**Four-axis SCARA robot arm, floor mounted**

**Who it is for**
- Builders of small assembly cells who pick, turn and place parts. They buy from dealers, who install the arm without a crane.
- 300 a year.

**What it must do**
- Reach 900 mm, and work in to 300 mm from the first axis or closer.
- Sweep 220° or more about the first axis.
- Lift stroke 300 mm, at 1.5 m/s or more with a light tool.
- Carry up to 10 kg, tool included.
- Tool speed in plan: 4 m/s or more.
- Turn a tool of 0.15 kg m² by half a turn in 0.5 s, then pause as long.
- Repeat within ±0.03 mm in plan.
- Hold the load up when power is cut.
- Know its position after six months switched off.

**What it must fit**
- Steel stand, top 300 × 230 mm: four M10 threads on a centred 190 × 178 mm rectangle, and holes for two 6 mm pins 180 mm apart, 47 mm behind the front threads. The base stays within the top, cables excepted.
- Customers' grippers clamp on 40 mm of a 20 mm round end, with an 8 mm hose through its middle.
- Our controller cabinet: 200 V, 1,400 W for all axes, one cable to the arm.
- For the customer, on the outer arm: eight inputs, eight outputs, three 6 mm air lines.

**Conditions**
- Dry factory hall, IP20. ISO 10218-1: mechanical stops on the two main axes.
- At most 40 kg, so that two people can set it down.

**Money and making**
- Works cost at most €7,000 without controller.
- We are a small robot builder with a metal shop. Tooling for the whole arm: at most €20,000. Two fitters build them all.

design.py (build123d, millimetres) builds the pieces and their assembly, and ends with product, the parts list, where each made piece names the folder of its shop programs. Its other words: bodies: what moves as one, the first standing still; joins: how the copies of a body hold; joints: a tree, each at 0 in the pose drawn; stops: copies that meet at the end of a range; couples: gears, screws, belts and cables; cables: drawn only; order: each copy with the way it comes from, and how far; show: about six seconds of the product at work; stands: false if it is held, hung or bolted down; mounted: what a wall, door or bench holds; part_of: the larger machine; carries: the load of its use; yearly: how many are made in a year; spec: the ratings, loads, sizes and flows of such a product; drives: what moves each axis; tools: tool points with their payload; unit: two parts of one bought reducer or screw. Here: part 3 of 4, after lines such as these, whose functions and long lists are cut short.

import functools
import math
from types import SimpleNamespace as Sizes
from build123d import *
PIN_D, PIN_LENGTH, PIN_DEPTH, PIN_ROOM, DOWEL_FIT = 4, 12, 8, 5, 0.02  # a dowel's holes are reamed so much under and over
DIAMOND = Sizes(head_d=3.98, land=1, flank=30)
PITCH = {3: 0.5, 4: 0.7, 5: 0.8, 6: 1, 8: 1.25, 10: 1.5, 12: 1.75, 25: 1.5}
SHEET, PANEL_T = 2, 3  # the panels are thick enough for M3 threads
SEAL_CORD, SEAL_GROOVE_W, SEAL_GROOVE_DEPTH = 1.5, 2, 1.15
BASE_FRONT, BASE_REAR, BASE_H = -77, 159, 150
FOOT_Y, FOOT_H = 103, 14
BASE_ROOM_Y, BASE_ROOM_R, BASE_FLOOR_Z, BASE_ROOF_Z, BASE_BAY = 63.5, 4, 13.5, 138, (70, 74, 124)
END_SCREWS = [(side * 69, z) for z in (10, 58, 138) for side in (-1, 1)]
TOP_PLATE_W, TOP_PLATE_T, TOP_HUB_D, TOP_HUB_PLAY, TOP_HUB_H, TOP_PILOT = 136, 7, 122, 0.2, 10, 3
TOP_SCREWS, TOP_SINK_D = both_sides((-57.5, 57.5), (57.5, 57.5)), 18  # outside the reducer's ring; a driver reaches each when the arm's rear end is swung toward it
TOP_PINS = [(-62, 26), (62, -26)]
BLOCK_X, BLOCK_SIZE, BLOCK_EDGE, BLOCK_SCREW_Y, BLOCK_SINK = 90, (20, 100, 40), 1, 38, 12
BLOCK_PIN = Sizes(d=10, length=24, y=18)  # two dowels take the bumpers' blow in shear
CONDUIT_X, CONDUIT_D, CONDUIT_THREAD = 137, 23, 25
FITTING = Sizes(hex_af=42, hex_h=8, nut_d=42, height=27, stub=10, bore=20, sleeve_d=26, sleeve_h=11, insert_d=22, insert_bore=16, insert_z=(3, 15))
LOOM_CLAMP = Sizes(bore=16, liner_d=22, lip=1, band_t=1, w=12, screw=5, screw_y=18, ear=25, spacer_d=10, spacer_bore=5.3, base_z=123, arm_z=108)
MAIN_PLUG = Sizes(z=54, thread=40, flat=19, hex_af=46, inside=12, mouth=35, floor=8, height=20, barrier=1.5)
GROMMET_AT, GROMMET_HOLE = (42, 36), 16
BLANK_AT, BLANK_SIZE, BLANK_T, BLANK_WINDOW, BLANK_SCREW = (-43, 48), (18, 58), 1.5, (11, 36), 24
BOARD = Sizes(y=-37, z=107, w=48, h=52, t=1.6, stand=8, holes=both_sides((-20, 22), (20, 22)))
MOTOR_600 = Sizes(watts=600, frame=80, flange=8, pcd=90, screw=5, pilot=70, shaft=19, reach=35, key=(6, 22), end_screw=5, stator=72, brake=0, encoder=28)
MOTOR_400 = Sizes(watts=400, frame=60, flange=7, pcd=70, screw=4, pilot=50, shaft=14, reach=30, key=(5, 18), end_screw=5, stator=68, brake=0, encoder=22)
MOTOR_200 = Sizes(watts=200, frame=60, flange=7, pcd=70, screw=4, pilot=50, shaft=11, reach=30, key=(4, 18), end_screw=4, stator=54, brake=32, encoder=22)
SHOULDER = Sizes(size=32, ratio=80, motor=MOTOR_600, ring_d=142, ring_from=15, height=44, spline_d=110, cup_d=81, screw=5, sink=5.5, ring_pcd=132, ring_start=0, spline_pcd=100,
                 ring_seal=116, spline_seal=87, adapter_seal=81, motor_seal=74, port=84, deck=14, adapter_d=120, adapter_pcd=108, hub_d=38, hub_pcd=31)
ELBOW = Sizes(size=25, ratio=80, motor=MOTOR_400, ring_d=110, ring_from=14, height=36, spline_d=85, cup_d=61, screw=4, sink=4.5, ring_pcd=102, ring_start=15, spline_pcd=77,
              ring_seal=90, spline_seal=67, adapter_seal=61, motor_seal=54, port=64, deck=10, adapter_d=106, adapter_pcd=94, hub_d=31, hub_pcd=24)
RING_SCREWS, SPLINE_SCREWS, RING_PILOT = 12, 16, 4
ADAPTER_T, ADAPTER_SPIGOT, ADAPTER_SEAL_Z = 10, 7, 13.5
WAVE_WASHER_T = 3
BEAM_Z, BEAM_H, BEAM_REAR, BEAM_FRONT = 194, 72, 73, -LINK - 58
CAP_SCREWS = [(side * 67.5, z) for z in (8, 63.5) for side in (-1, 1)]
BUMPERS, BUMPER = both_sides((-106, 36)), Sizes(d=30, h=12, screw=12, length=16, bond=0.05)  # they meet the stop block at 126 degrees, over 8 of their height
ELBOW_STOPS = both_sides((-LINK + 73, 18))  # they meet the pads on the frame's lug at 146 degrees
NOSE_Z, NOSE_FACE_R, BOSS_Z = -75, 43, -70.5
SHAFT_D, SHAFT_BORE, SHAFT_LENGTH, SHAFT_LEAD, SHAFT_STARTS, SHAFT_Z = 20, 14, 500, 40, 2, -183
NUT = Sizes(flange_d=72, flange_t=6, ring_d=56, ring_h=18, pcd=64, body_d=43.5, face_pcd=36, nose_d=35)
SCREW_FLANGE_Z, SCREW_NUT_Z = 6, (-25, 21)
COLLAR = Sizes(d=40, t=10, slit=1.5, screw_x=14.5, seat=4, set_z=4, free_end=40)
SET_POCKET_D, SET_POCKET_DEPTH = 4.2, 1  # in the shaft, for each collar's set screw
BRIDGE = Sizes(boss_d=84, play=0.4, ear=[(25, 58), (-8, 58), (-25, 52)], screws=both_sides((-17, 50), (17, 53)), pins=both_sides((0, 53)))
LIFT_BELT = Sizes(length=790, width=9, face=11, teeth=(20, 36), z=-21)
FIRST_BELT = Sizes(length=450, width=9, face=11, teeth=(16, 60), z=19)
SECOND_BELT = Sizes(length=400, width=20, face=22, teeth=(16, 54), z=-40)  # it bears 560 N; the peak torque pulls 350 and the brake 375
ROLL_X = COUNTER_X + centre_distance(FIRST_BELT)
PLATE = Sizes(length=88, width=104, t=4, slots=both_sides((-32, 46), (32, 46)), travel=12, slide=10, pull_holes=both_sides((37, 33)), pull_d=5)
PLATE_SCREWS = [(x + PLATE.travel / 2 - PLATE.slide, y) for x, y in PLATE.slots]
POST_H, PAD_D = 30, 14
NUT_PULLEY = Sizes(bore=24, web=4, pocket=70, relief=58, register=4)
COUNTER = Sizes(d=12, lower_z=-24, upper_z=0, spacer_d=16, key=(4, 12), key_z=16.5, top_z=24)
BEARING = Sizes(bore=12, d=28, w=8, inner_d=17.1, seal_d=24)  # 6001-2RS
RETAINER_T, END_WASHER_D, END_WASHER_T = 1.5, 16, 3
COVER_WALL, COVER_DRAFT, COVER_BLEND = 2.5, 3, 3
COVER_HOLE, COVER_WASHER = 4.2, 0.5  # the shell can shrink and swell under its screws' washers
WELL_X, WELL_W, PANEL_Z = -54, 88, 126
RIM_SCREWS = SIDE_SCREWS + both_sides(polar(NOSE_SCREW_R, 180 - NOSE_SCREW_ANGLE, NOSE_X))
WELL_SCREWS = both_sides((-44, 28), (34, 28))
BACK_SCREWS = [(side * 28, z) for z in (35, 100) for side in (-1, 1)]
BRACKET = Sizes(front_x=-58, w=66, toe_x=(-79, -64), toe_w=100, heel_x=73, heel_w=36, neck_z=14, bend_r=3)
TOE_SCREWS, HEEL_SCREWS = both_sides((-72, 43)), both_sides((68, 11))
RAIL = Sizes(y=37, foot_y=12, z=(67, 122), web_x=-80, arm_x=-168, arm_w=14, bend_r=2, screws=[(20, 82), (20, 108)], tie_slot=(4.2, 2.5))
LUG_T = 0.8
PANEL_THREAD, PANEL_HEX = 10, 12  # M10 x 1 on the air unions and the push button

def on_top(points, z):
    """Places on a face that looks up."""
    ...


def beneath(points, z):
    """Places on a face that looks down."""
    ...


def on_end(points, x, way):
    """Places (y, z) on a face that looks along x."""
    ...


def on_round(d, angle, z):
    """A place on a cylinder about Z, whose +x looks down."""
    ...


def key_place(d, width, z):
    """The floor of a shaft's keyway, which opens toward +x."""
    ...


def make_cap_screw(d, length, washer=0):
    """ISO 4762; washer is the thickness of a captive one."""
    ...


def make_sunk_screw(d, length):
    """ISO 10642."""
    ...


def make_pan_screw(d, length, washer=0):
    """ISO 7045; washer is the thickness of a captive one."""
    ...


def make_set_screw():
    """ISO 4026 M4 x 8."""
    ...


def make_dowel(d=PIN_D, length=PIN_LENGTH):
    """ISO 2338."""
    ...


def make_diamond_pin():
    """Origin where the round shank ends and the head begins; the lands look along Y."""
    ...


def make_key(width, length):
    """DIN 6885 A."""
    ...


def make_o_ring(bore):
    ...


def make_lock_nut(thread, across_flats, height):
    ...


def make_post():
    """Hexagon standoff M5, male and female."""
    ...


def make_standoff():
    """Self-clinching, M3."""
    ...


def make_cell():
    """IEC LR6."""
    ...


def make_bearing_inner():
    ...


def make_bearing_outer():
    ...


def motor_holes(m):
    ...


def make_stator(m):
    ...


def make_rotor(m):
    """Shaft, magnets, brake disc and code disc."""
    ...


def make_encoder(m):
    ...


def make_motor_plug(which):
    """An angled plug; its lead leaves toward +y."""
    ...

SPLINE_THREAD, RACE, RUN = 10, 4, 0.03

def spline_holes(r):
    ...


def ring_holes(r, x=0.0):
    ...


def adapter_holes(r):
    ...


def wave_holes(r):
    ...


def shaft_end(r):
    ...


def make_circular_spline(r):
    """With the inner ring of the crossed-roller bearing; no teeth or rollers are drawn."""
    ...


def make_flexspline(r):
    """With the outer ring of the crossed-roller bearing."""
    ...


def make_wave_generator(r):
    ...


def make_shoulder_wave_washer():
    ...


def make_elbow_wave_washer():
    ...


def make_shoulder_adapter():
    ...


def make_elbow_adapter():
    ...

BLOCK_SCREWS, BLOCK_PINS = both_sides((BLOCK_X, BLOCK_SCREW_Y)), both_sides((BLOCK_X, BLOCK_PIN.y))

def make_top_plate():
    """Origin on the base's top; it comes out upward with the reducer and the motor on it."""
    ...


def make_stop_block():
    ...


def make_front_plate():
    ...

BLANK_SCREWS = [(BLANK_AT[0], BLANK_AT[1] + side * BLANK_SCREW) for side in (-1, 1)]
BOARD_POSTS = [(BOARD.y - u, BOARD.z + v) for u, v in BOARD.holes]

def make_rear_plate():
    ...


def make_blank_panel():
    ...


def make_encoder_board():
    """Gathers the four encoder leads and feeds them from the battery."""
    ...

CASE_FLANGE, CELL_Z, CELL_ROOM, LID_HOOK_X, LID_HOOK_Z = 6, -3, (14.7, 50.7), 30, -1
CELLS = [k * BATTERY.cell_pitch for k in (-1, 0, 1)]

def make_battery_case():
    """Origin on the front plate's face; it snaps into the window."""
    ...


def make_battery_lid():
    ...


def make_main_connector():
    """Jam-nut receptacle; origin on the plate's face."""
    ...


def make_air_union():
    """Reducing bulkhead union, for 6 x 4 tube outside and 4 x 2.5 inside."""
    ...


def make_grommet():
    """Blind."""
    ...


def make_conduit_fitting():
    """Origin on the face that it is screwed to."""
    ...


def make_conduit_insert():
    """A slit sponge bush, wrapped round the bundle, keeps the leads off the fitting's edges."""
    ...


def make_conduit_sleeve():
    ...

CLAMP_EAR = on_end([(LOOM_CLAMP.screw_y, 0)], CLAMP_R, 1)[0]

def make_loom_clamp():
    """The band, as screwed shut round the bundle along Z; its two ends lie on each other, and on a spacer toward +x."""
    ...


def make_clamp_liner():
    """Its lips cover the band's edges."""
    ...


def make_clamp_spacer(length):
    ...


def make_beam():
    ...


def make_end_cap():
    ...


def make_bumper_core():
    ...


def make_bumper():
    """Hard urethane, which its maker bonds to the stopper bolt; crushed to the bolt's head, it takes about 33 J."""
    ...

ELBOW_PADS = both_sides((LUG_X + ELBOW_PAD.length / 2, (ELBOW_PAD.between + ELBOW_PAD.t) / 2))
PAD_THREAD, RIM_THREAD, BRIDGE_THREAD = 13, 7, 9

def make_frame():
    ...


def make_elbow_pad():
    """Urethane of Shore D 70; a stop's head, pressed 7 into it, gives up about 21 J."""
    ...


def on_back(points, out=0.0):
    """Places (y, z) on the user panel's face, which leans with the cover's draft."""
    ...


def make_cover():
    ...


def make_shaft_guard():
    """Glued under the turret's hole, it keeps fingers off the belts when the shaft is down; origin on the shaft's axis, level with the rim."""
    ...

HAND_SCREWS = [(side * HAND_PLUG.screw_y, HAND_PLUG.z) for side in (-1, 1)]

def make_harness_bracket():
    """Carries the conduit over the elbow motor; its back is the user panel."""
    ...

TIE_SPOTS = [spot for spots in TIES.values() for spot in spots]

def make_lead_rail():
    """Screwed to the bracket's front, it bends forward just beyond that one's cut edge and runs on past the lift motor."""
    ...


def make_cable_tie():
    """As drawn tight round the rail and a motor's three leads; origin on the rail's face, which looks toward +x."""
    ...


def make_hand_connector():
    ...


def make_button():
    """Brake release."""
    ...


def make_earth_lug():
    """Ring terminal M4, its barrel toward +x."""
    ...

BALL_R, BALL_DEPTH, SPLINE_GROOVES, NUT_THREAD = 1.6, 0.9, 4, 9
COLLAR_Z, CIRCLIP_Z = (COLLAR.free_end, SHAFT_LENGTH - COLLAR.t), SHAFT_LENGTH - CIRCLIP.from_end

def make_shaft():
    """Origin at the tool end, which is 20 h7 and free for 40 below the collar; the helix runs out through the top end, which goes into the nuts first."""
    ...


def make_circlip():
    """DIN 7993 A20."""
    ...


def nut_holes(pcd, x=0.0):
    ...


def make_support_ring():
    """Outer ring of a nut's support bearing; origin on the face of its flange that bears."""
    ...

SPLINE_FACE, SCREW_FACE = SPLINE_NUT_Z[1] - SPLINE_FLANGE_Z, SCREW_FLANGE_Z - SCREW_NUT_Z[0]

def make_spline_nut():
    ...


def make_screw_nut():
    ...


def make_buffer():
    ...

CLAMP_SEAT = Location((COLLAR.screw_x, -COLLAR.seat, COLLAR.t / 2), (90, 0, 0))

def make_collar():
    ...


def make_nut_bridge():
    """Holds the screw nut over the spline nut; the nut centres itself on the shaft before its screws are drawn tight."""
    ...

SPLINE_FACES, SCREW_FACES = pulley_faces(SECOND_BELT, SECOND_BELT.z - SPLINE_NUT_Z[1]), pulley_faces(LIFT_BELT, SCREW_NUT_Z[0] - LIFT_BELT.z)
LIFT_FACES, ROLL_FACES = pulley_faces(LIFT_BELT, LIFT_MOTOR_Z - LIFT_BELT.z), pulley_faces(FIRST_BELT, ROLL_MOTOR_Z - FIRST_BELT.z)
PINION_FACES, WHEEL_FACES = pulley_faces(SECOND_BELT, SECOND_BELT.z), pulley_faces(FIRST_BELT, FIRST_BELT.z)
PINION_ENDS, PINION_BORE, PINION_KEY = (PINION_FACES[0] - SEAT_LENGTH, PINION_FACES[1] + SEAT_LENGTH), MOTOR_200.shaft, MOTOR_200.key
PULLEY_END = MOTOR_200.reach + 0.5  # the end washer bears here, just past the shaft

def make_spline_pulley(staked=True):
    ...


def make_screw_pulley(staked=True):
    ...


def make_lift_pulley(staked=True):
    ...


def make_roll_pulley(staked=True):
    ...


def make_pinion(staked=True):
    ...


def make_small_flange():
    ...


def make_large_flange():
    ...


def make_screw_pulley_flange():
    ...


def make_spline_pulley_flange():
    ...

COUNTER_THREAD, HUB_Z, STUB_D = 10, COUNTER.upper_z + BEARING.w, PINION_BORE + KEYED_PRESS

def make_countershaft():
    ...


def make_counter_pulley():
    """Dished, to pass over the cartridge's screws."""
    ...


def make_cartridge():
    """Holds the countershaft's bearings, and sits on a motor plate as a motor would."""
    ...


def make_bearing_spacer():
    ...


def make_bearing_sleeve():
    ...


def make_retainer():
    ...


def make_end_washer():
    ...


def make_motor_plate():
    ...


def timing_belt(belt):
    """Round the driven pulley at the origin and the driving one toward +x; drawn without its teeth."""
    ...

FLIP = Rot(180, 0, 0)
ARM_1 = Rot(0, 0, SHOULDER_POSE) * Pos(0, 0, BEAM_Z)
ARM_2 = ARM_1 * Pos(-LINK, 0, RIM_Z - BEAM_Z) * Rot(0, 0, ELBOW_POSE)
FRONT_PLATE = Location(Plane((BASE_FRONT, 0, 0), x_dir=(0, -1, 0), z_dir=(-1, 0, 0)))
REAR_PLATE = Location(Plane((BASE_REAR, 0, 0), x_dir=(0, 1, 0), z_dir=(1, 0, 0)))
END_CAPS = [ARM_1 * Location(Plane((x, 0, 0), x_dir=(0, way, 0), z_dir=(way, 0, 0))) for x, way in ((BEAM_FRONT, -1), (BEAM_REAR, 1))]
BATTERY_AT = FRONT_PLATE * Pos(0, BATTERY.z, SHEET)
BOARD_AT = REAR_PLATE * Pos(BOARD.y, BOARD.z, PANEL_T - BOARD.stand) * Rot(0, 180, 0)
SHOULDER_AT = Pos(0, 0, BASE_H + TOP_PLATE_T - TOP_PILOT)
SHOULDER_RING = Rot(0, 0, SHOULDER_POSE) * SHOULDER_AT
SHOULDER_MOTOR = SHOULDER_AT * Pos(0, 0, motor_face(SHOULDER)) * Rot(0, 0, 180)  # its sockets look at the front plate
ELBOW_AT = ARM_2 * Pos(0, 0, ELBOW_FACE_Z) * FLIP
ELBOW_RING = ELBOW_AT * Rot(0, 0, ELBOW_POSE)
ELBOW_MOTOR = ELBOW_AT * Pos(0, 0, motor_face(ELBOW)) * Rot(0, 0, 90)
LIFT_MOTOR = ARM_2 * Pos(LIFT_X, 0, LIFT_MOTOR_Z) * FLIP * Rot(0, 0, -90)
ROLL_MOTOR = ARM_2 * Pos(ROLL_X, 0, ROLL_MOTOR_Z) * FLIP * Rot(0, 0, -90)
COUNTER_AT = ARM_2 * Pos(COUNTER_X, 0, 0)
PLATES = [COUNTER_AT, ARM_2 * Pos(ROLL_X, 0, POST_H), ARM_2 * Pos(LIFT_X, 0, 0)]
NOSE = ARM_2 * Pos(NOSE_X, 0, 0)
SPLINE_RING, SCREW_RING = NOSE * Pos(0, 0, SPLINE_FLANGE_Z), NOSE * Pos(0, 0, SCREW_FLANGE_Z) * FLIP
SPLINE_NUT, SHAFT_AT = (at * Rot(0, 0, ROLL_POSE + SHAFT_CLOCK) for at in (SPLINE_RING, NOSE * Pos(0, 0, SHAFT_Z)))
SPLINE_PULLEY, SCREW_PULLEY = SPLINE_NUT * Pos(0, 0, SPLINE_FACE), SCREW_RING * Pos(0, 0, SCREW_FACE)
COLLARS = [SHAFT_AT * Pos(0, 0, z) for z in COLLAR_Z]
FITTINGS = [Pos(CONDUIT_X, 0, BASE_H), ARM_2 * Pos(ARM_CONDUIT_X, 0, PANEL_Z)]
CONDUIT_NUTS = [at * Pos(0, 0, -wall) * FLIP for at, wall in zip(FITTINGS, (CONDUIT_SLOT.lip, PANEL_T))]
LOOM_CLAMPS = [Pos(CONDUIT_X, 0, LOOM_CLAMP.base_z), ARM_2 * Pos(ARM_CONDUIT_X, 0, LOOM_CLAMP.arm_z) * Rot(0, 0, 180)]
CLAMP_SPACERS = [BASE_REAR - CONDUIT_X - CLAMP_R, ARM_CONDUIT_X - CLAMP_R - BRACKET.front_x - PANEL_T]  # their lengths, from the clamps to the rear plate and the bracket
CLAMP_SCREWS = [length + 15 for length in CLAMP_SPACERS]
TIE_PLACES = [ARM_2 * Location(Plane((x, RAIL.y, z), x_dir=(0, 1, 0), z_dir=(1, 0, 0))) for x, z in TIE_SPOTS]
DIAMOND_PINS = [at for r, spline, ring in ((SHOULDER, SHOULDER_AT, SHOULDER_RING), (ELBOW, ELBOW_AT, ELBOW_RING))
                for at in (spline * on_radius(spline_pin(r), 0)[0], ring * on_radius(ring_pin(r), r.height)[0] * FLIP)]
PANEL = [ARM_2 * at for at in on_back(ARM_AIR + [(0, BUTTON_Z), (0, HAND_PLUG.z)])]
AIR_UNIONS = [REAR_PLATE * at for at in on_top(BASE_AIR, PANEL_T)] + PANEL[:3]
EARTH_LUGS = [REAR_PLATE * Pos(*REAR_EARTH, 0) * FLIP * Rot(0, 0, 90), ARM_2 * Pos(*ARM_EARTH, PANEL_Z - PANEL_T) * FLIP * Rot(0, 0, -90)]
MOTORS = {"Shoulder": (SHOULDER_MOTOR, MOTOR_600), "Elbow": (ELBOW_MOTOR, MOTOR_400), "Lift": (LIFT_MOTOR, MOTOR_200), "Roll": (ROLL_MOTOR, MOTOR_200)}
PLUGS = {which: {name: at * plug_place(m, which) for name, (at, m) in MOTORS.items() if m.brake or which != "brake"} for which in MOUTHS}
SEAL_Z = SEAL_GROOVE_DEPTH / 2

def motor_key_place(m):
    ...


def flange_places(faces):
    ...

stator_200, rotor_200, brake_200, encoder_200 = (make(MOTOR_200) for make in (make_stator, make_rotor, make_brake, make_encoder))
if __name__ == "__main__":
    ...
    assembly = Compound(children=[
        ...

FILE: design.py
        Pos(0, 0, BASE_H) * make_top_plate(),  # Top plate-1
        *[at * make_sunk_screw(8, 20) for at in on_top(TOP_SCREWS, BASE_H + TOP_PLATE_T)],  # Top plate screw
        Pos(BLOCK_X, 0, BASE_H) * make_stop_block(),  # Stop block-1
        *[at * make_cap_screw(8, 40) for at in on_top(BLOCK_SCREWS, BASE_H + BLOCK_SIZE[2] - BLOCK_SINK)],  # Stop block screw
        *[at * make_dowel(BLOCK_PIN.d, BLOCK_PIN.length) for at in on_top(BLOCK_PINS, BASE_ROOF_Z)],  # Stop block pin
        *[at * make_dowel() for at in on_top(TOP_PINS, BASE_H - PIN_DEPTH)],  # Joint pin
        *[at * make_diamond_pin() for at in DIAMOND_PINS],  # Diamond pin
        FRONT_PLATE * make_front_plate(),  # Front plate-1
        REAR_PLATE * make_rear_plate(),  # Rear plate-1
        *[side * at * make_pan_screw(4, 10) for side, t in ((FRONT_PLATE, SHEET), (REAR_PLATE, PANEL_T)) for at in on_top(END_SCREWS, t)],  # End plate screw
        BATTERY_AT * make_battery_case(),  # Battery case-1
        BATTERY_AT * make_battery_lid(),  # Battery lid-1
        *[BATTERY_AT * Pos(x, 0, CELL_Z) * Rot(90 * (-1) ** k, 0, 0) * Pos(0, 0, -25.15) * make_cell() for k, x in enumerate(CELLS)],  # Cell
        REAR_PLATE * Pos(0, MAIN_PLUG.z, PANEL_T) * make_main_connector(),  # Main connector-1
        REAR_PLATE * Pos(0, MAIN_PLUG.z, 0) * FLIP * make_lock_nut(MAIN_PLUG.thread, MAIN_PLUG.hex_af, 6),  # Main connector nut-1
        REAR_PLATE * Pos(*GROMMET_AT, PANEL_T) * make_grommet(),  # Grommet-1
        REAR_PLATE * Pos(*BLANK_AT, PANEL_T) * make_blank_panel(),  # Blank panel-1
        *[REAR_PLATE * at * make_pan_screw(3, 5) for at in on_top(BLANK_SCREWS, PANEL_T + BLANK_T)],  # Blank panel screw
        *[REAR_PLATE * at * make_standoff() for at in beneath(BOARD_POSTS, PANEL_T)],  # Board standoff
        BOARD_AT * make_encoder_board(),  # Encoder board-1
        *[BOARD_AT * at * make_pan_screw(3, 6) for at in on_top(BOARD.holes, BOARD.t)],  # Board screw
        *[at * make_air_union() for at in AIR_UNIONS],  # Air union
        *[at * Pos(0, 0, -PANEL_T) * FLIP * make_lock_nut(PANEL_THREAD, PANEL_HEX, 3) for at in AIR_UNIONS + PANEL[3:4]],  # Panel nut
        *[at * make_earth_lug() for at in EARTH_LUGS],  # Earth lug
        *[at * Pos(0, 0, -PANEL_T) * FLIP * make_pan_screw(4, 8) for at in EARTH_LUGS],  # Earth screw
        *[at * Pos(0, 0, LUG_T) * make_lock_nut(4, 7, 3.2) for at in EARTH_LUGS],  # Earth nut
        *[at * make_conduit_fitting() for at in FITTINGS],  # Conduit fitting
        *[at * make_conduit_sleeve() for at in FITTINGS],  # Conduit sleeve
        *[at * make_conduit_insert() for at in FITTINGS],  # Conduit insert
        *[at * make_lock_nut(CONDUIT_THREAD, 30, 5) for at in CONDUIT_NUTS],  # Conduit nut
        *[at * make_loom_clamp() for at in LOOM_CLAMPS],  # Loom clamp
        *[at * make_clamp_liner() for at in LOOM_CLAMPS],  # Loom clamp liner
        LOOM_CLAMPS[0] * CLAMP_EAR * make_clamp_spacer(CLAMP_SPACERS[0]),  # Base clamp spacer-1
        LOOM_CLAMPS[1] * CLAMP_EAR * make_clamp_spacer(CLAMP_SPACERS[1]),  # Arm clamp spacer-1
        LOOM_CLAMPS[0] * CLAMP_EAR * Pos(0, 0, CLAMP_SPACERS[0] + PANEL_T) * make_cap_screw(LOOM_CLAMP.screw, CLAMP_SCREWS[0]),  # Base clamp screw-1
        LOOM_CLAMPS[1] * CLAMP_EAR * Pos(0, 0, CLAMP_SPACERS[1] + PANEL_T) * make_cap_screw(LOOM_CLAMP.screw, CLAMP_SCREWS[1]),  # Arm clamp screw-1
        *[at * CLAMP_EAR * Pos(0, 0, -2 * LOOM_CLAMP.band_t) * FLIP * make_lock_nut(LOOM_CLAMP.screw, 8, 4.7) for at in LOOM_CLAMPS],  # Loom clamp nut
        # shoulder
        SHOULDER_AT * make_circular_spline(SHOULDER),  # Shoulder circular spline-1
        SHOULDER_RING * make_flexspline(SHOULDER),  # Shoulder flexspline-1
        SHOULDER_AT * Rot(0, 0, 180) * make_wave_generator(SHOULDER),  # Shoulder wave generator-1
        SHOULDER_AT * Pos(0, 0, SEAL_Z) * make_o_ring(SHOULDER.spline_seal),  # Shoulder spline seal-1
        SHOULDER_AT * Pos(0, 0, SHOULDER.height - SEAL_Z) * make_o_ring(SHOULDER.ring_seal),  # Shoulder ring seal-1
        *[SHOULDER_AT * at * make_cap_screw(5, 16) for at in beneath(spline_holes(SHOULDER), SHOULDER.sink - SHOULDER.deck)],  # Shoulder spline screw
        *[SHOULDER_RING * at * make_cap_screw(5, 40) for at in beneath(ring_holes(SHOULDER), SHOULDER.ring_from)],  # Shoulder ring screw
        SHOULDER_MOTOR * make_shoulder_adapter(),  # Shoulder adapter-1
        SHOULDER_MOTOR * Pos(0, 0, ADAPTER_SEAL_Z) * make_o_ring(SHOULDER.adapter_seal),  # Shoulder adapter seal-1
        SHOULDER_MOTOR * Pos(0, 0, SEAL_Z) * make_o_ring(SHOULDER.motor_seal),  # Shoulder motor seal-1
        *[SHOULDER_MOTOR * at * make_cap_screw(5, 16) for at in beneath(adapter_holes(SHOULDER), 0)],  # Shoulder adapter screw
        SHOULDER_MOTOR * make_stator(MOTOR_600),  # Shoulder stator-1

        SHOULDER_MOTOR * make_rotor(MOTOR_600),  # Shoulder rotor-1
        SHOULDER_MOTOR * make_encoder(MOTOR_600),  # Shoulder encoder-1
        *[SHOULDER_MOTOR * at * make_cap_screw(5, 16) for at in beneath(motor_holes(MOTOR_600), -MOTOR_600.flange)],  # Shoulder motor screw
        SHOULDER_MOTOR * motor_key_place(MOTOR_600) * make_key(*MOTOR_600.key),  # Shoulder key-1
        SHOULDER_MOTOR * Pos(0, 0, MOTOR_600.reach) * make_shoulder_wave_washer(),  # Shoulder wave washer-1
        *[at * Pos(0, 0, m.reach + WAVE_WASHER_T) * make_cap_screw(5, 12) for at, m in (MOTORS["Shoulder"], MOTORS["Elbow"])],  # Wave end screw
        *[at * hole * make_cap_screw(3, 8) for at, r in ((SHOULDER_MOTOR, SHOULDER), (ELBOW_MOTOR, ELBOW)) for hole in on_top(wave_holes(r), r.motor.reach + WAVE_WASHER_T)],  # Wave screw
        # first arm
        ARM_1 * make_beam(),  # Beam-1
        *[at * make_end_cap() for at in END_CAPS],  # End cap
        *[end * at * make_pan_screw(4, 10) for end in END_CAPS for at in on_top(CAP_SCREWS, SHEET)],  # End cap screw
        *[ARM_1 * at * make_bumper() for at in beneath(BUMPERS, 0)],  # Bumper
        *[ARM_1 * at * make_bumper_core() for at in beneath(BUMPERS, 0)],  # Bumper core
        *[ARM_1 * at * make_cap_screw(8, 12) for at in on_top(ELBOW_STOPS, BEAM_H)],  # Elbow stop
        # elbow
        ELBOW_AT * make_circular_spline(ELBOW),  # Elbow circular spline-1
        ELBOW_RING * make_flexspline(ELBOW),  # Elbow flexspline-1
        ELBOW_AT * Rot(0, 0, 90) * make_wave_generator(ELBOW),  # Elbow wave generator-1
        ELBOW_AT * Pos(0, 0, SEAL_Z) * make_o_ring(ELBOW.spline_seal),  # Elbow spline seal-1
        ELBOW_AT * Pos(0, 0, ELBOW.height - SEAL_Z) * make_o_ring(ELBOW.ring_seal),  # Elbow ring seal-1
        *[ELBOW_AT * at * make_cap_screw(4, 12) for at in beneath(spline_holes(ELBOW), ELBOW.sink - ELBOW.deck)],  # Elbow spline screw
        *[ELBOW_RING * at * make_cap_screw(4, 30) for at in beneath(ring_holes(ELBOW), ELBOW.ring_from)],  # Elbow ring screw
        ELBOW_MOTOR * make_elbow_adapter(),  # Elbow adapter-1
        ELBOW_MOTOR * Pos(0, 0, ADAPTER_SEAL_Z) * make_o_ring(ELBOW.adapter_seal),  # Elbow adapter seal-1
        ELBOW_MOTOR * Pos(0, 0, SEAL_Z) * make_o_ring(ELBOW.motor_seal),  # Elbow motor seal-1
        *[ELBOW_MOTOR * at * make_cap_screw(5, 20) for at in beneath(adapter_holes(ELBOW), 0)],  # Elbow adapter screw
        ELBOW_MOTOR * make_stator(MOTOR_400),  # Elbow stator-1
        ELBOW_MOTOR * make_rotor(MOTOR_400),  # Elbow rotor-1
        ELBOW_MOTOR * make_encoder(MOTOR_400),  # Elbow encoder-1
        *[ELBOW_MOTOR * at * make_cap_screw(4, 16) for at in beneath(motor_holes(MOTOR_400), -MOTOR_400.flange)],  # Elbow motor screw
        ELBOW_MOTOR * motor_key_place(MOTOR_400) * make_key(*MOTOR_400.key),  # Elbow key-1
        ELBOW_MOTOR * Pos(0, 0, MOTOR_400.reach) * make_elbow_wave_washer(),  # Elbow wave washer-1
        # second arm
        ARM_2 * make_frame(),  # Frame-1
        *[ARM_2 * at * make_elbow_pad() for at in on_top(ELBOW_PADS, BOSS_Z)],  # Elbow pad
        ARM_2 * make_cover(),  # Cover-1
        NOSE * make_shaft_guard(),  # Shaft guard-1
        *[ARM_2 * at * make_pan_screw(3, 8, COVER_WASHER) for at in on_top(RIM_SCREWS, COVER_WALL)],  # Rim screw
        *[ARM_2 * at * make_pan_screw(3, 6, COVER_WASHER) for at in on_top(WELL_SCREWS, PANEL_Z + COVER_WALL) + on_back(BACK_SCREWS, COVER_WALL)],  # Cover screw
        ARM_2 * make_harness_bracket(),  # Harness bracket-1
        *[ARM_2 * at * make_cap_screw(4, 10) for at in on_top(TOE_SCREWS, PANEL_T)],  # Toe screw
        *[ARM_2 * at * make_cap_screw(3, 8) for at in on_top(HEEL_SCREWS, PANEL_T)],  # Heel screw
        ARM_2 * make_lead_rail(),  # Lead rail-1
        *[ARM_2 * at * make_pan_screw(4, 6) for at in on_end(RAIL.screws, BRACKET.front_x - SHEET, -1)],  # Lead rail screw
        *[at * make_cable_tie() for at in TIE_PLACES],  # Cable tie
        PANEL[3] * make_button(),  # Brake release button-1
        PANEL[4] * make_hand_connector(),  # Hand connector-1
        *[ARM_2 * at * make_pan_screw(3, 5) for at in on_back(HAND_SCREWS, 1)],  # Hand connector screw
        *[at * make_motor_plug("power") for at in PLUGS["power"].values()],  # Motor plug
        *[at * make_motor_plug("brake") for at in PLUGS["brake"].values()],  # Brake plug
        *[at * make_motor_plug("encoder") for at in PLUGS["encoder"].values()],  # Encoder plug
        # lift and roll motors
        *[at * make_motor_plate() for at in PLATES],  # Motor plate
        *[ARM_2 * Pos(ROLL_X, 0, 0) * at * make_post() for at in on_top(PLATE_SCREWS, 0)],  # Post
        *[on * at * make_cap_screw(5, 16, 1) for on in PLATES for at in on_top(PLATE_SCREWS, PLATE.t)],  # Slot screw
        *[at * stator_200 for at in (LIFT_MOTOR, ROLL_MOTOR)],  # Belt motor stator
        *[at * rotor_200 for at in (LIFT_MOTOR, ROLL_MOTOR)],  # Belt motor rotor
        *[at * brake_200 for at in (LIFT_MOTOR, ROLL_MOTOR)],  # Belt motor brake
        *[at * encoder_200 for at in (LIFT_MOTOR, ROLL_MOTOR)],  # Belt motor encoder
        *[on * at * make_cap_screw(4, 12) for on in (LIFT_MOTOR, ROLL_MOTOR) for at in beneath(motor_holes(MOTOR_200), -MOTOR_200.flange)],  # Belt motor screw
        *[at * motor_key_place(MOTOR_200) * make_key(*MOTOR_200.key) for at in (LIFT_MOTOR, ROLL_MOTOR)],  # Pulley key
        LIFT_MOTOR * make_lift_pulley(),  # Lift pulley-1
        *[LIFT_MOTOR * at * make_large_flange() for at in flange_places(LIFT_FACES)],  # Large flange
        ROLL_MOTOR * make_roll_pulley(),  # Roll pulley-1
        *[on * at * make_small_flange() for on, faces in ((ROLL_MOTOR, ROLL_FACES), (COUNTER_AT, PINION_FACES)) for at in flange_places(faces)],  # Small flange
        *[on * Pos(0, 0, z) * make_end_washer() for on, z in ((LIFT_MOTOR, PULLEY_END), (ROLL_MOTOR, PULLEY_END), (COUNTER_AT, WHEEL_FACES[1]))],  # End washer
        *[on * Pos(0, 0, z + END_WASHER_T) * make_cap_screw(4, 10) for on, z in ((LIFT_MOTOR, PULLEY_END), (ROLL_MOTOR, PULLEY_END), (COUNTER_AT, WHEEL_FACES[1]))],  # End screw
        NOSE * Pos(0, 0, LIFT_BELT.z) * timing_belt(LIFT_BELT),  # Lift belt-1
        COUNTER_AT * Pos(0, 0, FIRST_BELT.z) * timing_belt(FIRST_BELT),  # First roll belt-1
        NOSE * Pos(0, 0, SECOND_BELT.z) * timing_belt(SECOND_BELT),  # Second roll belt-1
        # countershaft
        COUNTER_AT * make_cartridge(),  # Cartridge-1
        COUNTER_AT * Pos(0, 0, HUB_Z) * make_retainer(),  # Retainer-1
        *[COUNTER_AT * at * make_cap_screw(4, 10) for at in on_top(motor_holes(MOTOR_200), HUB_Z + RETAINER_T)],  # Cartridge screw
        *[COUNTER_AT * Pos(0, 0, z) * make_bearing_outer() for z in (COUNTER.lower_z, COUNTER.upper_z)],  # Bearing outer ring
        *[COUNTER_AT * Pos(0, 0, z) * make_bearing_inner() for z in (COUNTER.lower_z, COUNTER.upper_z)],  # Bearing inner ring
        COUNTER_AT * Pos(0, 0, COUNTER.lower_z + BEARING.w) * make_bearing_spacer(),  # Bearing spacer-1
        COUNTER_AT * Pos(0, 0, COUNTER.lower_z + BEARING.w) * make_bearing_sleeve(),  # Bearing sleeve-1
        COUNTER_AT * make_countershaft(),  # Countershaft-1
        COUNTER_AT * key_place(COUNTER.d, COUNTER.key[0], COUNTER.key_z) * make_key(*COUNTER.key),  # Countershaft key-1
        COUNTER_AT * make_counter_pulley(),  # Counter pulley-1
        COUNTER_AT * key_place(PINION_BORE, PINION_KEY[0], SECOND_BELT.z) * make_key(*PINION_KEY),  # Pulley key-3
        COUNTER_AT * make_pinion(),  # Pinion-1
        # ball screw spline
        SPLINE_RING * make_support_ring(),  # Spline nut ring-1
        SPLINE_NUT * make_spline_nut(),  # Spline nut-1
        SPLINE_PULLEY * make_spline_pulley(),  # Spline pulley-1
        SPLINE_PULLEY * flange_places(SPLINE_FACES)[0] * make_spline_pulley_flange(),  # Spline pulley flange-1
        SCREW_RING * make_support_ring(),  # Screw nut ring-1
        SCREW_RING * make_screw_nut(),  # Screw nut-1
        SCREW_PULLEY * make_screw_pulley(),  # Screw pulley-1
        *[SCREW_PULLEY * at * make_screw_pulley_flange() for at in flange_places(SCREW_FACES)],  # Screw pulley flange
        *[on * at * make_cap_screw(4, 16) for on in (SPLINE_RING, SCREW_RING) for at in beneath(nut_holes(NUT.pcd), -NUT.flange_t)],  # Nut ring screw
        *[SPLINE_PULLEY * at * make_cap_screw(4, 12) for at in on_top(nut_holes(NUT.face_pcd), NUT_PULLEY.web)],  # Spline pulley screw
        *[SCREW_PULLEY * at * make_cap_screw(4, 12) for at in on_top(nut_holes(NUT.face_pcd), NUT_PULLEY.web)],  # Screw pulley screw
        NOSE * make_nut_bridge(),  # Nut bridge-1
        *[NOSE * at * make_dowel() for at in on_top(BRIDGE.pins, -PIN_DEPTH)],  # Bridge pin
        *[NOSE * at * make_cap_screw(4, 12) for at in on_top(BRIDGE.screws, SCREW_FLANGE_Z)],  # Bridge screw
        NOSE * Pos(0, 0, SCREW_NUT_Z[1]) * make_buffer(),  # Buffer-1
        SHAFT_AT * make_shaft(),  # Shaft-1
        *[at * make_collar() for at in COLLARS],  # Collar
        *[at * CLAMP_SEAT * make_cap_screw(4, 12) for at in COLLARS],  # Collar screw
        *[at * on_round(SHAFT_D, -90, COLLAR.set_z) * Pos(0, 0, 8 - SET_POCKET_DEPTH) * make_set_screw() for at in COLLARS],  # Collar set screw
        SHAFT_AT * Pos(0, 0, CIRCLIP_Z) * make_circlip(),  # Circlip-1
    ])


# ==== The product


def point(frame, x=0.0, y=0.0, z=0.0):
    return [round(v, 3) for v in (frame * Pos(x, y, z)).position]


def way(frame, x=0.0, y=0.0, z=0.0):
    return [round(v, 5) for v in (frame * Pos(x, y, z)).position - frame.position]


def copies(piece, first, last=None):
    """Piece-1 to Piece-first, or Piece-first to Piece-last."""
    return [f"{piece}-{k}" for k in (range(first, last + 1) if last else range(1, first + 1))]


def thread(d, places, length, male=False, pitch=None):
    return [{"male": male, "d": d, "pitch": pitch or PITCH[d], "from": point(at), "to": point(at, z=-length)} for at in places]


def made(folder, material, finish):
    return {"folder": folder, "material": material, "finish": finish}


def staked_pulley(folder, material, finish):
    return {**made(folder, material, finish), "set": True}


def bought(name, finish, material, grams, threads=None):
    return {"bought": name, "finish": finish, "material": material, "grams": grams, **({"threads": threads} if threads else {})}


def fastener(name, finish="blackened steel"):
    return {"bought": name, "finish": finish}


def o_ring(bore):
    return {"bought": f"ORING {bore:g}x{SEAL_CORD}", "material": "rubber NBR", "finish": "black rubber"}


def motor_pieces(prefix, m, grams):
    name = f"AC servo motor 200 V {m.watts} W 3000 rpm (6000 at most), {m.frame} mm flange, shaft seal, 17-bit absolute encoder" + ", 24 V 7 W spring brake of 1.27 N m" * bool(m.brake)
    pieces = {"stator": ("black paint", "steel", None), "rotor": ("steel", "steel", thread(m.end_screw, [Pos(0, 0, m.reach)], 12)), "encoder": ("dark red plastic", "PBT-GF30", None), "brake": ("dark grey paint", "steel", None)}
    return {f"{prefix} {part}": bought(name, finish, material, mass, threads) for (part, (finish, material, threads)), mass in zip(pieces.items(), grams)}


def reducer_pieces(prefix, r, grams):
    name = f"strain wave reducer size {r.size}, {r.ratio}:1, hat type, with Oldham hub and sealed crossed-roller bearing"
    return {f"{prefix} circular spline": bought(name, "blackened steel", "steel", grams[0], thread(r.screw, beneath(spline_holes(r), 0), SPLINE_THREAD)),
            f"{prefix} flexspline": bought(name, "blackened steel", "steel", grams[1]),
            f"{prefix} wave generator": bought(name, "steel", "steel", grams[2], thread(3, on_top(wave_holes(r), shaft_end(r)), 7)),
            f"{prefix} spline seal": o_ring(r.spline_seal), f"{prefix} ring seal": o_ring(r.ring_seal), f"{prefix} adapter seal": o_ring(r.adapter_seal), f"{prefix} motor seal": o_ring(r.motor_seal),
            f"{prefix} key": parallel_key(r.motor.key),
            f"{prefix} adapter": made(f"{prefix.lower()}_adapter", "aluminium 6061-T6", "aluminium"),
            f"{prefix} wave washer": made(f"{prefix.lower()}_wave_washer", "mild steel S235", "blackened steel")}


def parallel_key(key):
    return bought(f"parallel key DIN 6885 A {key[0]}x{key[0]}x{key[1]}", "steel", "steel C45", round(key[0] ** 2 * key[1] * 0.0075, 1))


def belt_piece(belt):
    return bought(f"high-power timing belt HTD {belt.length}-5M-{belt.width}", "black rubber", "rubber CR", round(belt.length * belt.width * 0.004))


def lock_nut(name, d, pitch, height, finish, material, grams):
    return bought(name, finish, material, grams, thread(d, [Pos(0, 0, height)], height, pitch=pitch))


BRIGHT, WHITE, BLUE, FITTING_BLUE, BASE_GREY, URETHANE = "stainless steel", "#ecebe6 plastic", "#0f3fa8 paint", "#3c86d2 plastic", "#a9a9a4 anodised aluminium", "#b9b384 plastic"
STAKING_STEEL = "cold-heading steel C10C"  # drawn bar; it flows under the staking punch without splitting
BALL_SCREW = "ball screw spline 20x40, two starts, 500 long, with rotary screw nut and rotary spline nut"
BUMPER_NAME, CASE_NAME = "flanged stopper bolt M12x16, class 12.9, its head in a urethane bumper 30x12 of Shore D 70", "snap-in battery case for 3 AA cells, with lid, contacts and lead"
FITTING_NAME, CLAMP_NAME = "straight conduit fitting M25 with swivel sleeve and slit sponge bush", "rubber-lined cable clamp DIN 3016-1, 16 x 12, for M5"
PIECES = {
    "Base": made("base", "aluminium 6063-T6", BASE_GREY),
    "Top plate": made("top_plate", "steel C45", "nickel"),
    "Stop block": made("stop_block", "mild steel S235", "blackened steel"),
    "Front plate": made("front_plate", "steel DC01", "zinc steel"),
    "Rear plate": made("rear_plate", "steel DC01", "zinc steel"),
    "Blank panel": made("blank_panel", "steel DC01", "zinc steel"),
    "Encoder board": made("encoder_board", "FR4", "green plastic"),
    "Beam": made("beam", "aluminium 6063-T6", "aluminium"),
    "End cap": made("end_cap", "aluminium 5052-H32", "aluminium"),
    "Frame": made("frame", "aluminium A356", BLUE),
    "Cover": made("cover", "ABS", WHITE),
    "Shaft guard": made("shaft_guard", "ABS", "black plastic"),
    "Harness bracket": made("harness_bracket", "steel DC01", "zinc steel"),
    "Motor plate": made("motor_plate", "mild steel S235", "zinc steel"),
    "Lift pulley": staked_pulley("lift_pulley", "aluminium 6061-T6", "aluminium"),
    "Roll pulley": staked_pulley("roll_pulley", STAKING_STEEL, "blackened steel"),
    "Pinion": staked_pulley("pinion", STAKING_STEEL, "blackened steel"),
    "Counter pulley": made("counter_pulley", "aluminium 7075-T6", "aluminium"),
    "Spline pulley": staked_pulley("spline_pulley", "aluminium 6061-T6", "aluminium"),
    "Screw pulley": staked_pulley("screw_pulley", "aluminium 6061-T6", "aluminium"),
    "Large flange": made("large_flange", "aluminium 6061-T6", "aluminium"),
    "Small flange": made("small_flange", "aluminium 7075-T6", "aluminium"),
    "Screw pulley flange": made("screw_pulley_flange", "aluminium 6061-T6", "aluminium"),
    "Spline pulley flange": made("spline_pulley_flange", "aluminium 6061-T6", "aluminium"),
    "End washer": made("end_washer", "mild steel S235", "zinc steel"),
    "Cartridge": made("cartridge", "aluminium 6061-T6", "aluminium"),
    "Retainer": made("retainer", "steel DC01", "zinc steel"),
    "Bearing spacer": made("bearing_spacer", "free-cutting steel 11SMnPb30", "steel"),
    "Bearing sleeve": made("bearing_sleeve", "free-cutting steel 11SMnPb30", "steel"),
    "Countershaft": made("countershaft", "steel C45", "blackened steel"),
    "Nut bridge": made("nut_bridge", "aluminium 7075-T6", "aluminium"),
    "Buffer": made("buffer", "rubber NBR", "black rubber"),
    "Collar": made("collar", "aluminium 6061-T6", "aluminium"),
    **reducer_pieces("Shoulder", SHOULDER, (1050, 1700, 350)),
    **reducer_pieces("Elbow", ELBOW, (480, 760, 160)),
    "Elbow pad": made("elbow_pad", "TPU", URETHANE),
    "Lead rail": made("lead_rail", "steel DC01", "zinc steel"),
    **motor_pieces("Shoulder", MOTOR_600, (1450, 500, 150)),
    **motor_pieces("Elbow", MOTOR_400, (900, 300, 100)),
    **motor_pieces("Belt motor", MOTOR_200, (580, 220, 100, 450)),
    "Shaft": bought(BALL_SCREW, "steel", "steel", 590),
    "Screw nut": bought(BALL_SCREW, "steel", "steel", 390, thread(4, on_top(nut_holes(NUT.face_pcd), SCREW_FACE), NUT_THREAD)),
    "Screw nut ring": bought(BALL_SCREW, "steel", "steel", 230),
    "Spline nut": bought(BALL_SCREW, "steel", "steel", 380, thread(4, on_top(nut_holes(NUT.face_pcd), SPLINE_FACE), NUT_THREAD)),
    "Spline nut ring": bought(BALL_SCREW, "steel", "steel", 230),
    "Bearing inner ring": fastener("BEARING 6001", "steel"),
    "Bearing outer ring": fastener("BEARING 6001", "steel"),
    "Lift belt": belt_piece(LIFT_BELT),
    "First roll belt": belt_piece(FIRST_BELT),
    "Second roll belt": belt_piece(SECOND_BELT),
    "Pulley key": parallel_key(MOTOR_200.key),
    "Countershaft key": parallel_key(COUNTER.key),
    "Circlip": bought("round wire circlip DIN 7993 A20", "blackened steel", "spring steel", 1.5),
    "Bumper": bought(BUMPER_NAME, URETHANE, "TPU", 6),
    "Bumper core": bought(BUMPER_NAME, "blackened steel", "steel", 35, thread(BUMPER.screw, [Pos()], BUMPER.length, True)),
    "Battery case": bought(CASE_NAME, "#26262a plastic", "ABS", 35),
    "Battery lid": bought(CASE_NAME, "#26262a plastic", "ABS", 11),
    "Cell": {"bought": "CELL AA"},
    "Main connector": bought("hybrid jam-nut receptacle M40, keyed: 17 power contacts of 400 V 13 A and 37 signal contacts of 60 V 3 A, an earthed barrier between them", "black paint", "aluminium", 110,
                             thread(MAIN_PLUG.thread, [Pos()], PANEL_T + MAIN_PLUG.inside, True, 1.5)),
    "Main connector nut": lock_nut("lock nut M40x1.5", MAIN_PLUG.thread, 1.5, 6, "nickel", "brass", 29),
    "Hand connector": bought("half-pitch I/O socket, 20 contacts, 30 V 1 A, keyed", "nickel", "steel", 8),
    "Brake release button": bought("push button M10, normally open, 24 V 1 A", "red plastic", "PA6", 5, thread(PANEL_THREAD, [Pos()], 9, True, 1)),
    "Air union": bought("reducing bulkhead union M10x1, from 6 to 4 tube", "nickel", "brass", 8, thread(PANEL_THREAD, [Pos()], 12, True, 1)),
    "Panel nut": lock_nut("panel nut M10x1", PANEL_THREAD, 1, 3, "nickel", "brass", 1),
    "Grommet": bought("blind grommet 16", "black rubber", "rubber NBR", 1),
    "Earth lug": bought("ring terminal M4", "tin", "copper", 1),
    "Conduit fitting": bought(FITTING_NAME, FITTING_BLUE, "PA6", 30, thread(CONDUIT_THREAD, [Pos()], FITTING.stub, True)),
    "Conduit sleeve": bought(FITTING_NAME, "black plastic", "PA6", 4),
    "Conduit insert": bought(FITTING_NAME, "black rubber", "foam", 1),
    "Conduit nut": lock_nut("lock nut M25x1.5", CONDUIT_THREAD, 1.5, 5, "black plastic", "PA6", 2),
    "Loom clamp": bought(CLAMP_NAME, "zinc steel", "steel", 10),
    "Loom clamp liner": bought(CLAMP_NAME, "black rubber", "rubber EPDM", 3),
    **{f"{end} clamp spacer": bought(f"round spacer 10 x 5.3, {length:g} long", "zinc steel", "steel", round(0.44 * length)) for end, length in zip(("Base", "Arm"), CLAMP_SPACERS)},
    **{f"{end} clamp screw": fastener(f"ISO4762 M5x{length:g}", BRIGHT) for end, length in zip(("Base", "Arm"), CLAMP_SCREWS)},
    "Loom clamp nut": fastener("ISO4032 M5", BRIGHT),
    "Cable tie": {**bought("cable tie 3.6 x 100", "black plastic", "PA6", 0.3), "flexible": True},
    "Motor plug": bought("keyed angled servo power plug, 4 contacts, 250 V 15 A", "black plastic", "PBT-GF30", 5),
    "Brake plug": bought("keyed angled brake plug, 2 contacts, 24 V 2 A", "blue plastic", "PBT-GF30", 4),
    "Encoder plug": bought("keyed angled encoder plug, 6 contacts and screen, 30 V 1 A", "grey plastic", "PBT-GF30", 4),
    "Board standoff": {"bought": f"STANDOFF M3x{BOARD.stand}"},
    "Post": bought(f"hexagon standoff M5x{POST_H}, male and female", "zinc steel", "steel", 12, thread(5, [Pos()], 10, True) + thread(5, [Pos(0, 0, POST_H)], PAD_THREAD)),
    "Slot screw": bought("socket cap screw M5x16 with captive washer", "blackened steel", "steel", 5, thread(5, [Pos()], 15, True)),
    **{piece: bought(f"pan head screw M3x{length} with captive washer", BRIGHT, "stainless steel 304", 1, thread(3, [Pos()], length - COVER_WASHER, True)) for piece, length in (("Rim screw", 8), ("Cover screw", 6))},
    "Foot bolt": {**fastener(f"ISO4762 M10x{FOOT_H}", BRIGHT), "hosted": True},  # M10x30 in truth: the 16 in the stand are left off
    "Earth nut": fastener("ISO4032 M4", BRIGHT),
    "Shoulder ring screw": fastener("ISO4762 M5x40", "zinc steel"),
    "Elbow stop": fastener("ISO4762 M8x12", "zinc steel"),  # class 12.9
    **{piece: fastener(f"ISO2338 {PIN_D}x{PIN_LENGTH}", "steel") for piece in ("Bridge pin", "Joint pin")},
    "Diamond pin": bought(f"diamond locating pin, hardened and ground, shank {PIN_D} m6 x {PIN_DEPTH}, head {DIAMOND.head_d} x {PIN_LENGTH - PIN_DEPTH}", "steel", "steel", 1),
    "Stop block pin": fastener(f"ISO2338 {BLOCK_PIN.d}x{BLOCK_PIN.length}", "steel"),
    "Collar set screw": fastener("ISO4026 M4x8"),
    "Collar screw": fastener("ISO4762 M4x12", BRIGHT),
    "Top plate screw": fastener("ISO10642 M8x20", BRIGHT),
    **{piece: fastener(f"ISO7045 {size}", BRIGHT) for piece, size in {
        "End plate screw": "M4x10", "End cap screw": "M4x10", "Earth screw": "M4x8", "Lead rail screw": "M4x6", "Blank panel screw": "M3x5", "Board screw": "M3x6", "Hand connector screw": "M3x5"}.items()},
    # class 12.9; these, the slot screws and the set screws go in with thread locker, which is not drawn
    **{piece: fastener(f"ISO4762 {size}") for piece, size in {
        "Stop block screw": "M8x40", "Shoulder spline screw": "M5x16", "Shoulder adapter screw": "M5x16", "Shoulder motor screw": "M5x16", "Wave end screw": "M5x12", "Wave screw": "M3x8",
        "Elbow spline screw": "M4x12", "Elbow ring screw": "M4x30", "Elbow adapter screw": "M5x20", "Elbow motor screw": "M4x16", "Toe screw": "M4x10", "Heel screw": "M3x8",
        "Belt motor screw": "M4x12", "End screw": "M4x10", "Cartridge screw": "M4x10", "Nut ring screw": "M4x16", "Spline pulley screw": "M4x12", "Screw pulley screw": "M4x12", "Bridge screw": "M4x12"}.items()},
}

BODIES = {
    "base": ["Base-1"],
    "shoulder rotor": ["Shoulder rotor-1", "Shoulder key-1", "Shoulder wave generator-1", "Shoulder wave washer-1", "Wave end screw-1", *copies("Wave screw", 3)],
    "first arm": ["Beam-1", *copies("End cap", 2), *copies("End cap screw", 8), *copies("Bumper", 2), *copies("Bumper core", 2), *copies("Elbow stop", 2), "Diamond pin-2", "Diamond pin-4",
                  "Shoulder flexspline-1", "Shoulder ring seal-1", *copies("Shoulder ring screw", RING_SCREWS), "Elbow flexspline-1", "Elbow ring seal-1", *copies("Elbow ring screw", RING_SCREWS)],
    "second arm": ["Frame-1", *copies("Elbow pad", 2), "Cover-1", "Shaft guard-1", *copies("Rim screw", 4), *copies("Cover screw", 8), "Harness bracket-1", *copies("Toe screw", 2), *copies("Heel screw", 2), "Brake release button-1", "Hand connector-1",
                   *copies("Hand connector screw", 2), *copies("Air union", 4, 6), *copies("Panel nut", 4, 7), "Earth lug-2", "Earth screw-2", "Earth nut-2", "Conduit fitting-2", "Conduit sleeve-2", "Conduit insert-2", "Conduit nut-2",
                   "Loom clamp-2", "Loom clamp liner-2", "Arm clamp spacer-1", "Arm clamp screw-1", "Loom clamp nut-2", "Lead rail-1", *copies("Lead rail screw", 2), *copies("Cable tie", len(TIE_SPOTS)),
                   "Elbow circular spline-1", "Elbow spline seal-1", "Diamond pin-3", *copies("Elbow spline screw", SPLINE_SCREWS), "Elbow adapter-1", "Elbow adapter seal-1", "Elbow motor seal-1", *copies("Elbow adapter screw", 4),
                   "Elbow stator-1", "Elbow encoder-1", *copies("Elbow motor screw", 4), *copies("Motor plug", 2, 4), *copies("Brake plug", 2), *copies("Encoder plug", 2, 4),
                   *copies("Motor plate", 3), *copies("Post", 4), *copies("Slot screw", 12),
                   *copies("Belt motor stator", 2), *copies("Belt motor brake", 2), *copies("Belt motor encoder", 2), *copies("Belt motor screw", 8), "Lift belt-1", "First roll belt-1", "Second roll belt-1",
                   "Cartridge-1", "Bearing sleeve-1", "Retainer-1", *copies("Cartridge screw", 4), *copies("Bearing outer ring", 2), "Spline nut ring-1", "Screw nut ring-1", *copies("Nut ring screw", 12),
                   "Nut bridge-1", *copies("Bridge pin", 2), *copies("Bridge screw", 4)],
    "elbow rotor": ["Elbow rotor-1", "Elbow key-1", "Elbow wave generator-1", "Elbow wave washer-1", "Wave end screw-2", *copies("Wave screw", 4, 6)],
    "lift rotor": ["Belt motor rotor-1", "Pulley key-1", "Lift pulley-1", *copies("Large flange", 2), "End washer-1", "End screw-1"],
    "roll rotor": ["Belt motor rotor-2", "Pulley key-2", "Roll pulley-1", *copies("Small flange", 2), "End washer-2", "End screw-2"],
    "countershaft": ["Countershaft-1", "Countershaft key-1", "Counter pulley-1", "Pulley key-3", "Pinion-1", *copies("Small flange", 3, 4), *copies("Bearing inner ring", 2), "Bearing spacer-1", "End washer-3", "End screw-3"],
    "screw nut": ["Screw nut-1", "Screw pulley-1", *copies("Screw pulley flange", 2), *copies("Screw pulley screw", 6), "Buffer-1"],
    "spline nut": ["Spline nut-1", "Spline pulley-1", "Spline pulley flange-1", *copies("Spline pulley screw", 6)],
    "shaft": ["Shaft-1", *copies("Collar", 2), *copies("Collar screw", 2), *copies("Collar set screw", 2), "Circlip-1"],
}


def hinge(name, on, moves, frame, **more):
    return {"name": name, "type": "hinge", "on": on, "moves": moves, "at": point(frame), "axis": [0, 0, 1], **more}


def put(names, side=None, travel=0):
    names = [names] if isinstance(names, str) else names
    return {"put": names, "from": side, "travel": travel} if side else {"put": names}


def group(name, *steps):
    return {"group": name, "steps": list(steps)}


def laid_in(name):
    """An endless belt is laid round its large pulley, and rests on that one's flange; "threaded" is the nearest word."""
    return {"put": [name], "in_place": "threaded"}


def hooked_in(name, travel):
    """A drive comes down inside its belt's loop with its plate slid in, and is then drawn out against the belt."""
    return {"put": [name], "path": [way(ARM_2, x=-PLATE.slide), [0, 0, travel]]}


def from_flanks(piece, rise):
    """Four screws that stand under an overhang come in from the two sides."""
    return [{"put": [f"{piece}-{k}", f"{piece}-{k + 2}"], "path": [[0, 0, rise], [0, 30 * side, 0]]} for k, side in ((1, -1), (2, 1))]


ABOVE, BELOW, AHEAD, BEHIND = [0, 0, 1], [0, 0, -1], [-1, 0, 0], [1, 0, 0]
OUTSIDE, INSIDE, FLANK, NOSEWARD, REARWARD = way(PANEL[0], z=1), way(PANEL[0], z=-1), way(ARM_2, y=1), way(ARM_2, x=-1), way(ARM_2, x=1)


def joint_drive_steps(prefix, k, out):
    """A motor with its adapter and wave generator; out is the way its shaft points."""
    back = [-v for v in out]
    return group(f"{prefix.lower()} drive", put([f"{prefix} stator-1", f"{prefix} rotor-1", f"{prefix} encoder-1"]), put(f"{prefix} key-1", way(MOTORS[prefix][0], x=1), 15),
                 put(f"{prefix} motor seal-1", out, 45), put(f"{prefix} adapter-1", out, 45), put(copies(f"{prefix} motor screw", 4), back, 110), put(f"{prefix} adapter seal-1", out, 30), put(f"{prefix} wave generator-1", out, 25),
                 put(f"{prefix} wave washer-1", out, 10), put([f"Wave end screw-{k}", *copies("Wave screw", 3 * k - 2, 3 * k)], out, 20))


def belt_drive_steps(name, k, flanges):
    """A brake motor on its plate, with its flanged pulley."""
    pulley = group(f"{name.lower()} pulley", put(f"{name} pulley-1"), put(f"{flanges}-1", ABOVE, 25), put(f"{flanges}-2", BELOW, 15))
    return group(f"{name.lower()} drive", put([f"Belt motor {part}-{k}" for part in ("stator", "rotor", "brake", "encoder")]), put(f"Pulley key-{k}", FLANK, 15), put(f"Motor plate-{4 - k}", BELOW, 35),
                 put(copies("Belt motor screw", 4 * k - 3, 4 * k), ABOVE, 120), pulley, put(f"@{name.lower()} pulley", BELOW, 35), put(f"End washer-{k}", BELOW, 10), put(f"End screw-{k}", BELOW, 20))


ORDER = [
    put("Base-1"), *from_flanks("Foot bolt", 26), put(copies("Joint pin", 2), ABOVE, 15),
    group("stop block", put("Stop block-1"), put(copies("Stop block pin", 2), BELOW, 15)), put("@stop block", ABOVE, 15), put(copies("Stop block screw", 2), ABOVE, 55),

    # the shoulder is built on the bench, on the upturned beam, and lowered into the base whole
    group("shoulder", put("Beam-1"), put("Diamond pin-2", BELOW, 20),
          group("shoulder reducer", put(["Shoulder circular spline-1", "Shoulder flexspline-1"]), put("Shoulder ring seal-1", ABOVE, 5), put("Shoulder spline seal-1", BELOW, 5)),
          put("@shoulder reducer", BELOW, 15), put(copies("Shoulder ring screw", RING_SCREWS), BELOW, 45), put([*copies("Bumper", 2), *copies("Bumper core", 2)], BELOW, 25),
          group("top plate", put("Top plate-1"), put("Diamond pin-1", ABOVE, 15)), put("@top plate", BELOW, 15), put(copies("Shoulder spline screw", SPLINE_SCREWS), BELOW, 30),
          joint_drive_steps("Shoulder", 1, ABOVE), put("@shoulder drive", BELOW, 45), put(copies("Shoulder adapter screw", 4), BELOW, 120)),
    put("@shoulder", ABOVE, 170), *from_flanks("Top plate screw", 21),
    group("elbow reducer", put(["Elbow circular spline-1", "Elbow flexspline-1"]), put("Elbow ring seal-1", BELOW, 5), put("Elbow spline seal-1", ABOVE, 5)),
    put("Diamond pin-4", ABOVE, 20), put("@elbow reducer", ABOVE, 15), put(copies("Elbow ring screw", RING_SCREWS), ABOVE, 45), put(copies("Elbow stop", 2), ABOVE, 20),
    group("frame", put("Frame-1"), put("Diamond pin-3", BELOW, 45), put(copies("Bridge pin", 2), ABOVE, 15), put(copies("Elbow pad", 2), BELOW, 15)), put("@frame", ABOVE, 45), put(copies("Elbow spline screw", SPLINE_SCREWS), ABOVE, 55),
    joint_drive_steps("Elbow", 2, BELOW), put("@elbow drive", ABOVE, 70), put(copies("Elbow adapter screw", 4), ABOVE, 115),
    put(["Spline nut ring-1", "Spline nut-1"], BELOW, 40), put(copies("Nut ring screw", 6), BELOW, 55),
    group("spline pulley", put("Spline pulley-1"), put("Spline pulley flange-1", BELOW, 10)), put("@spline pulley", ABOVE, 60), put(copies("Spline pulley screw", 6), ABOVE, 60), laid_in("Second roll belt-1"),
    group("screw pulley", put("Screw pulley-1"), put("Screw pulley flange-1", ABOVE, 10), put("Screw pulley flange-2", BELOW, 10)),
    group("screw nut", put(["Screw nut ring-1", "Screw nut-1"]), put("Buffer-1", ABOVE, 10), put("Nut bridge-1", BELOW, 45), put("@screw pulley", BELOW, 20), put(copies("Screw pulley screw", 6), BELOW, 20),
          laid_in("Lift belt-1")),
    put("@screw nut", ABOVE, 45), put(copies("Bridge screw", 4), ABOVE, 40),
    # no motor holds the nuts yet: the shaft turns the screw nut as it goes in, and pushes out the sleeves that hold the nuts' balls
    put("Shaft-1", BELOW, 435), put(copies("Nut ring screw", 7, 12), ABOVE, 35),
    put("Collar-1", BELOW, 55), put("Collar-2", ABOVE, 15), put("Circlip-1", ABOVE, 10),  # the loose collar is slid down while the ring snaps in, then drawn up over it
    put([*copies("Collar screw", 2), *copies("Collar set screw", 2)], way(SHAFT_AT, y=-1), 30),
    # the second roll belt is tensioned before the first
    group("countershaft", put("Cartridge-1"), put(["Bearing outer ring-1", "Bearing inner ring-1"], ABOVE, 45), put(["Bearing spacer-1", "Bearing sleeve-1"], ABOVE, 35), put(["Bearing outer ring-2", "Bearing inner ring-2"], ABOVE, 15),
          put("Motor plate-1", BELOW, 40), put("Retainer-1", ABOVE, 10), put(copies("Cartridge screw", 4), ABOVE, 15),
          group("pinion", put("Pinion-1"), put("Small flange-3", BELOW, 10), put("Small flange-4", ABOVE, 10)),
          group("pinion shaft", put("Countershaft-1"), put("Pulley key-3", way(COUNTER_AT, x=1), 15), put("@pinion", BELOW, 30)), put("@pinion shaft", BELOW, 60), put("Countershaft key-1", way(COUNTER_AT, x=1), 45)),
    hooked_in("@countershaft", 60), put(copies("Slot screw", 4), ABOVE, 45), put("Counter pulley-1", ABOVE, 20), put("End washer-3", ABOVE, 10), put("End screw-3", ABOVE, 15),
    belt_drive_steps("Lift", 1, "Large flange"), hooked_in("@lift drive", 45), put(copies("Slot screw", 9, 12), ABOVE, 125),
    put(copies("Post", 4), ABOVE, 15), laid_in("First roll belt-1"),
    belt_drive_steps("Roll", 2, "Small flange"), hooked_in("@roll drive", 120), put(copies("Slot screw", 5, 8), ABOVE, 125),
    # Bracket, fittings, conduit, leads and rear plate are one loom, wired and tested on the bench. It goes on and comes off whole: no plug has to pass a hole.
    group("harness bracket", put("Harness bracket-1"), put("Earth screw-2", ABOVE, 15), put("Earth lug-2", BELOW, 130), put("Earth nut-2", BELOW, 130),
          put(["Conduit fitting-2", "Conduit sleeve-2", "Conduit insert-2"], ABOVE, 15), put("Conduit nut-2", BELOW, 130),
          put([*copies("Air union", 4, 6), "Brake release button-1", "Hand connector-1"], OUTSIDE, 30), put(copies("Hand connector screw", 2), OUTSIDE, 25),
          {"put": copies("Panel nut", 4, 6), "path": [[12 * v for v in INSIDE], [90 * v for v in FLANK]]}, {"put": ["Panel nut-7"], "path": [[16 * v for v in INSIDE], [90 * v for v in FLANK]]},
          put("Arm clamp spacer-1", BELOW, 120), put(["Loom clamp-2", "Loom clamp liner-2"], BELOW, 120), put("Arm clamp screw-1", NOSEWARD, 50), put("Loom clamp nut-2", REARWARD, 15),
          put("Lead rail-1", NOSEWARD, 10), put(copies("Lead rail screw", 2), NOSEWARD, 15)),
    put("@harness bracket", ABOVE, 150), put([*copies("Toe screw", 2), *copies("Heel screw", 2)], ABOVE, 150),
    put(["Motor plug-2", "Encoder plug-2"], way(ELBOW_MOTOR, x=1), 50), put([*copies("Motor plug", 3, 4), *copies("Brake plug", 2), *copies("Encoder plug", 3, 4)], FLANK, 50),
    {"put": copies("Cable tie", len(TIE_SPOTS)), "in_place": "tied"},
    group("base fitting", put(["Conduit fitting-1", "Conduit sleeve-1", "Conduit insert-1"]), put("Conduit nut-1", BELOW, 15)), put("@base fitting", BEHIND, 50),
    group("rear plate", put("Rear plate-1"), put(copies("Board standoff", 4), BEHIND, 12), put("Encoder board-1", AHEAD, 10), put(copies("Board screw", 4), AHEAD, 12),
          put(["Main connector-1", *copies("Air union", 3), "Grommet-1", "Blank panel-1", "Earth screw-1"], BEHIND, 25), put(copies("Blank panel screw", 2), BEHIND, 25),
          put(["Main connector nut-1", *copies("Panel nut", 3), "Earth lug-1"], AHEAD, 20), put("Earth nut-1", AHEAD, 15),
          put("Base clamp screw-1", BEHIND, 30), put("Base clamp spacer-1", AHEAD, 30), put(["Loom clamp-1", "Loom clamp liner-1"], AHEAD, 20), put("Loom clamp nut-1", AHEAD, 15)),
    put("@rear plate", BEHIND, 45), put(copies("End plate screw", 7, 12), BEHIND, 30),
    put(["Motor plug-1", "Encoder plug-1"], AHEAD, 45),
    put("Front plate-1", AHEAD, 10), put(copies("End plate screw", 6), AHEAD, 15), put("Battery case-1", AHEAD, 30), put(copies("Cell", 3), AHEAD, 25), put("Battery lid-1", AHEAD, 15),
    put("End cap-1", way(END_CAPS[0], z=1), 10), put(copies("End cap screw", 4), way(END_CAPS[0], z=1), 15),
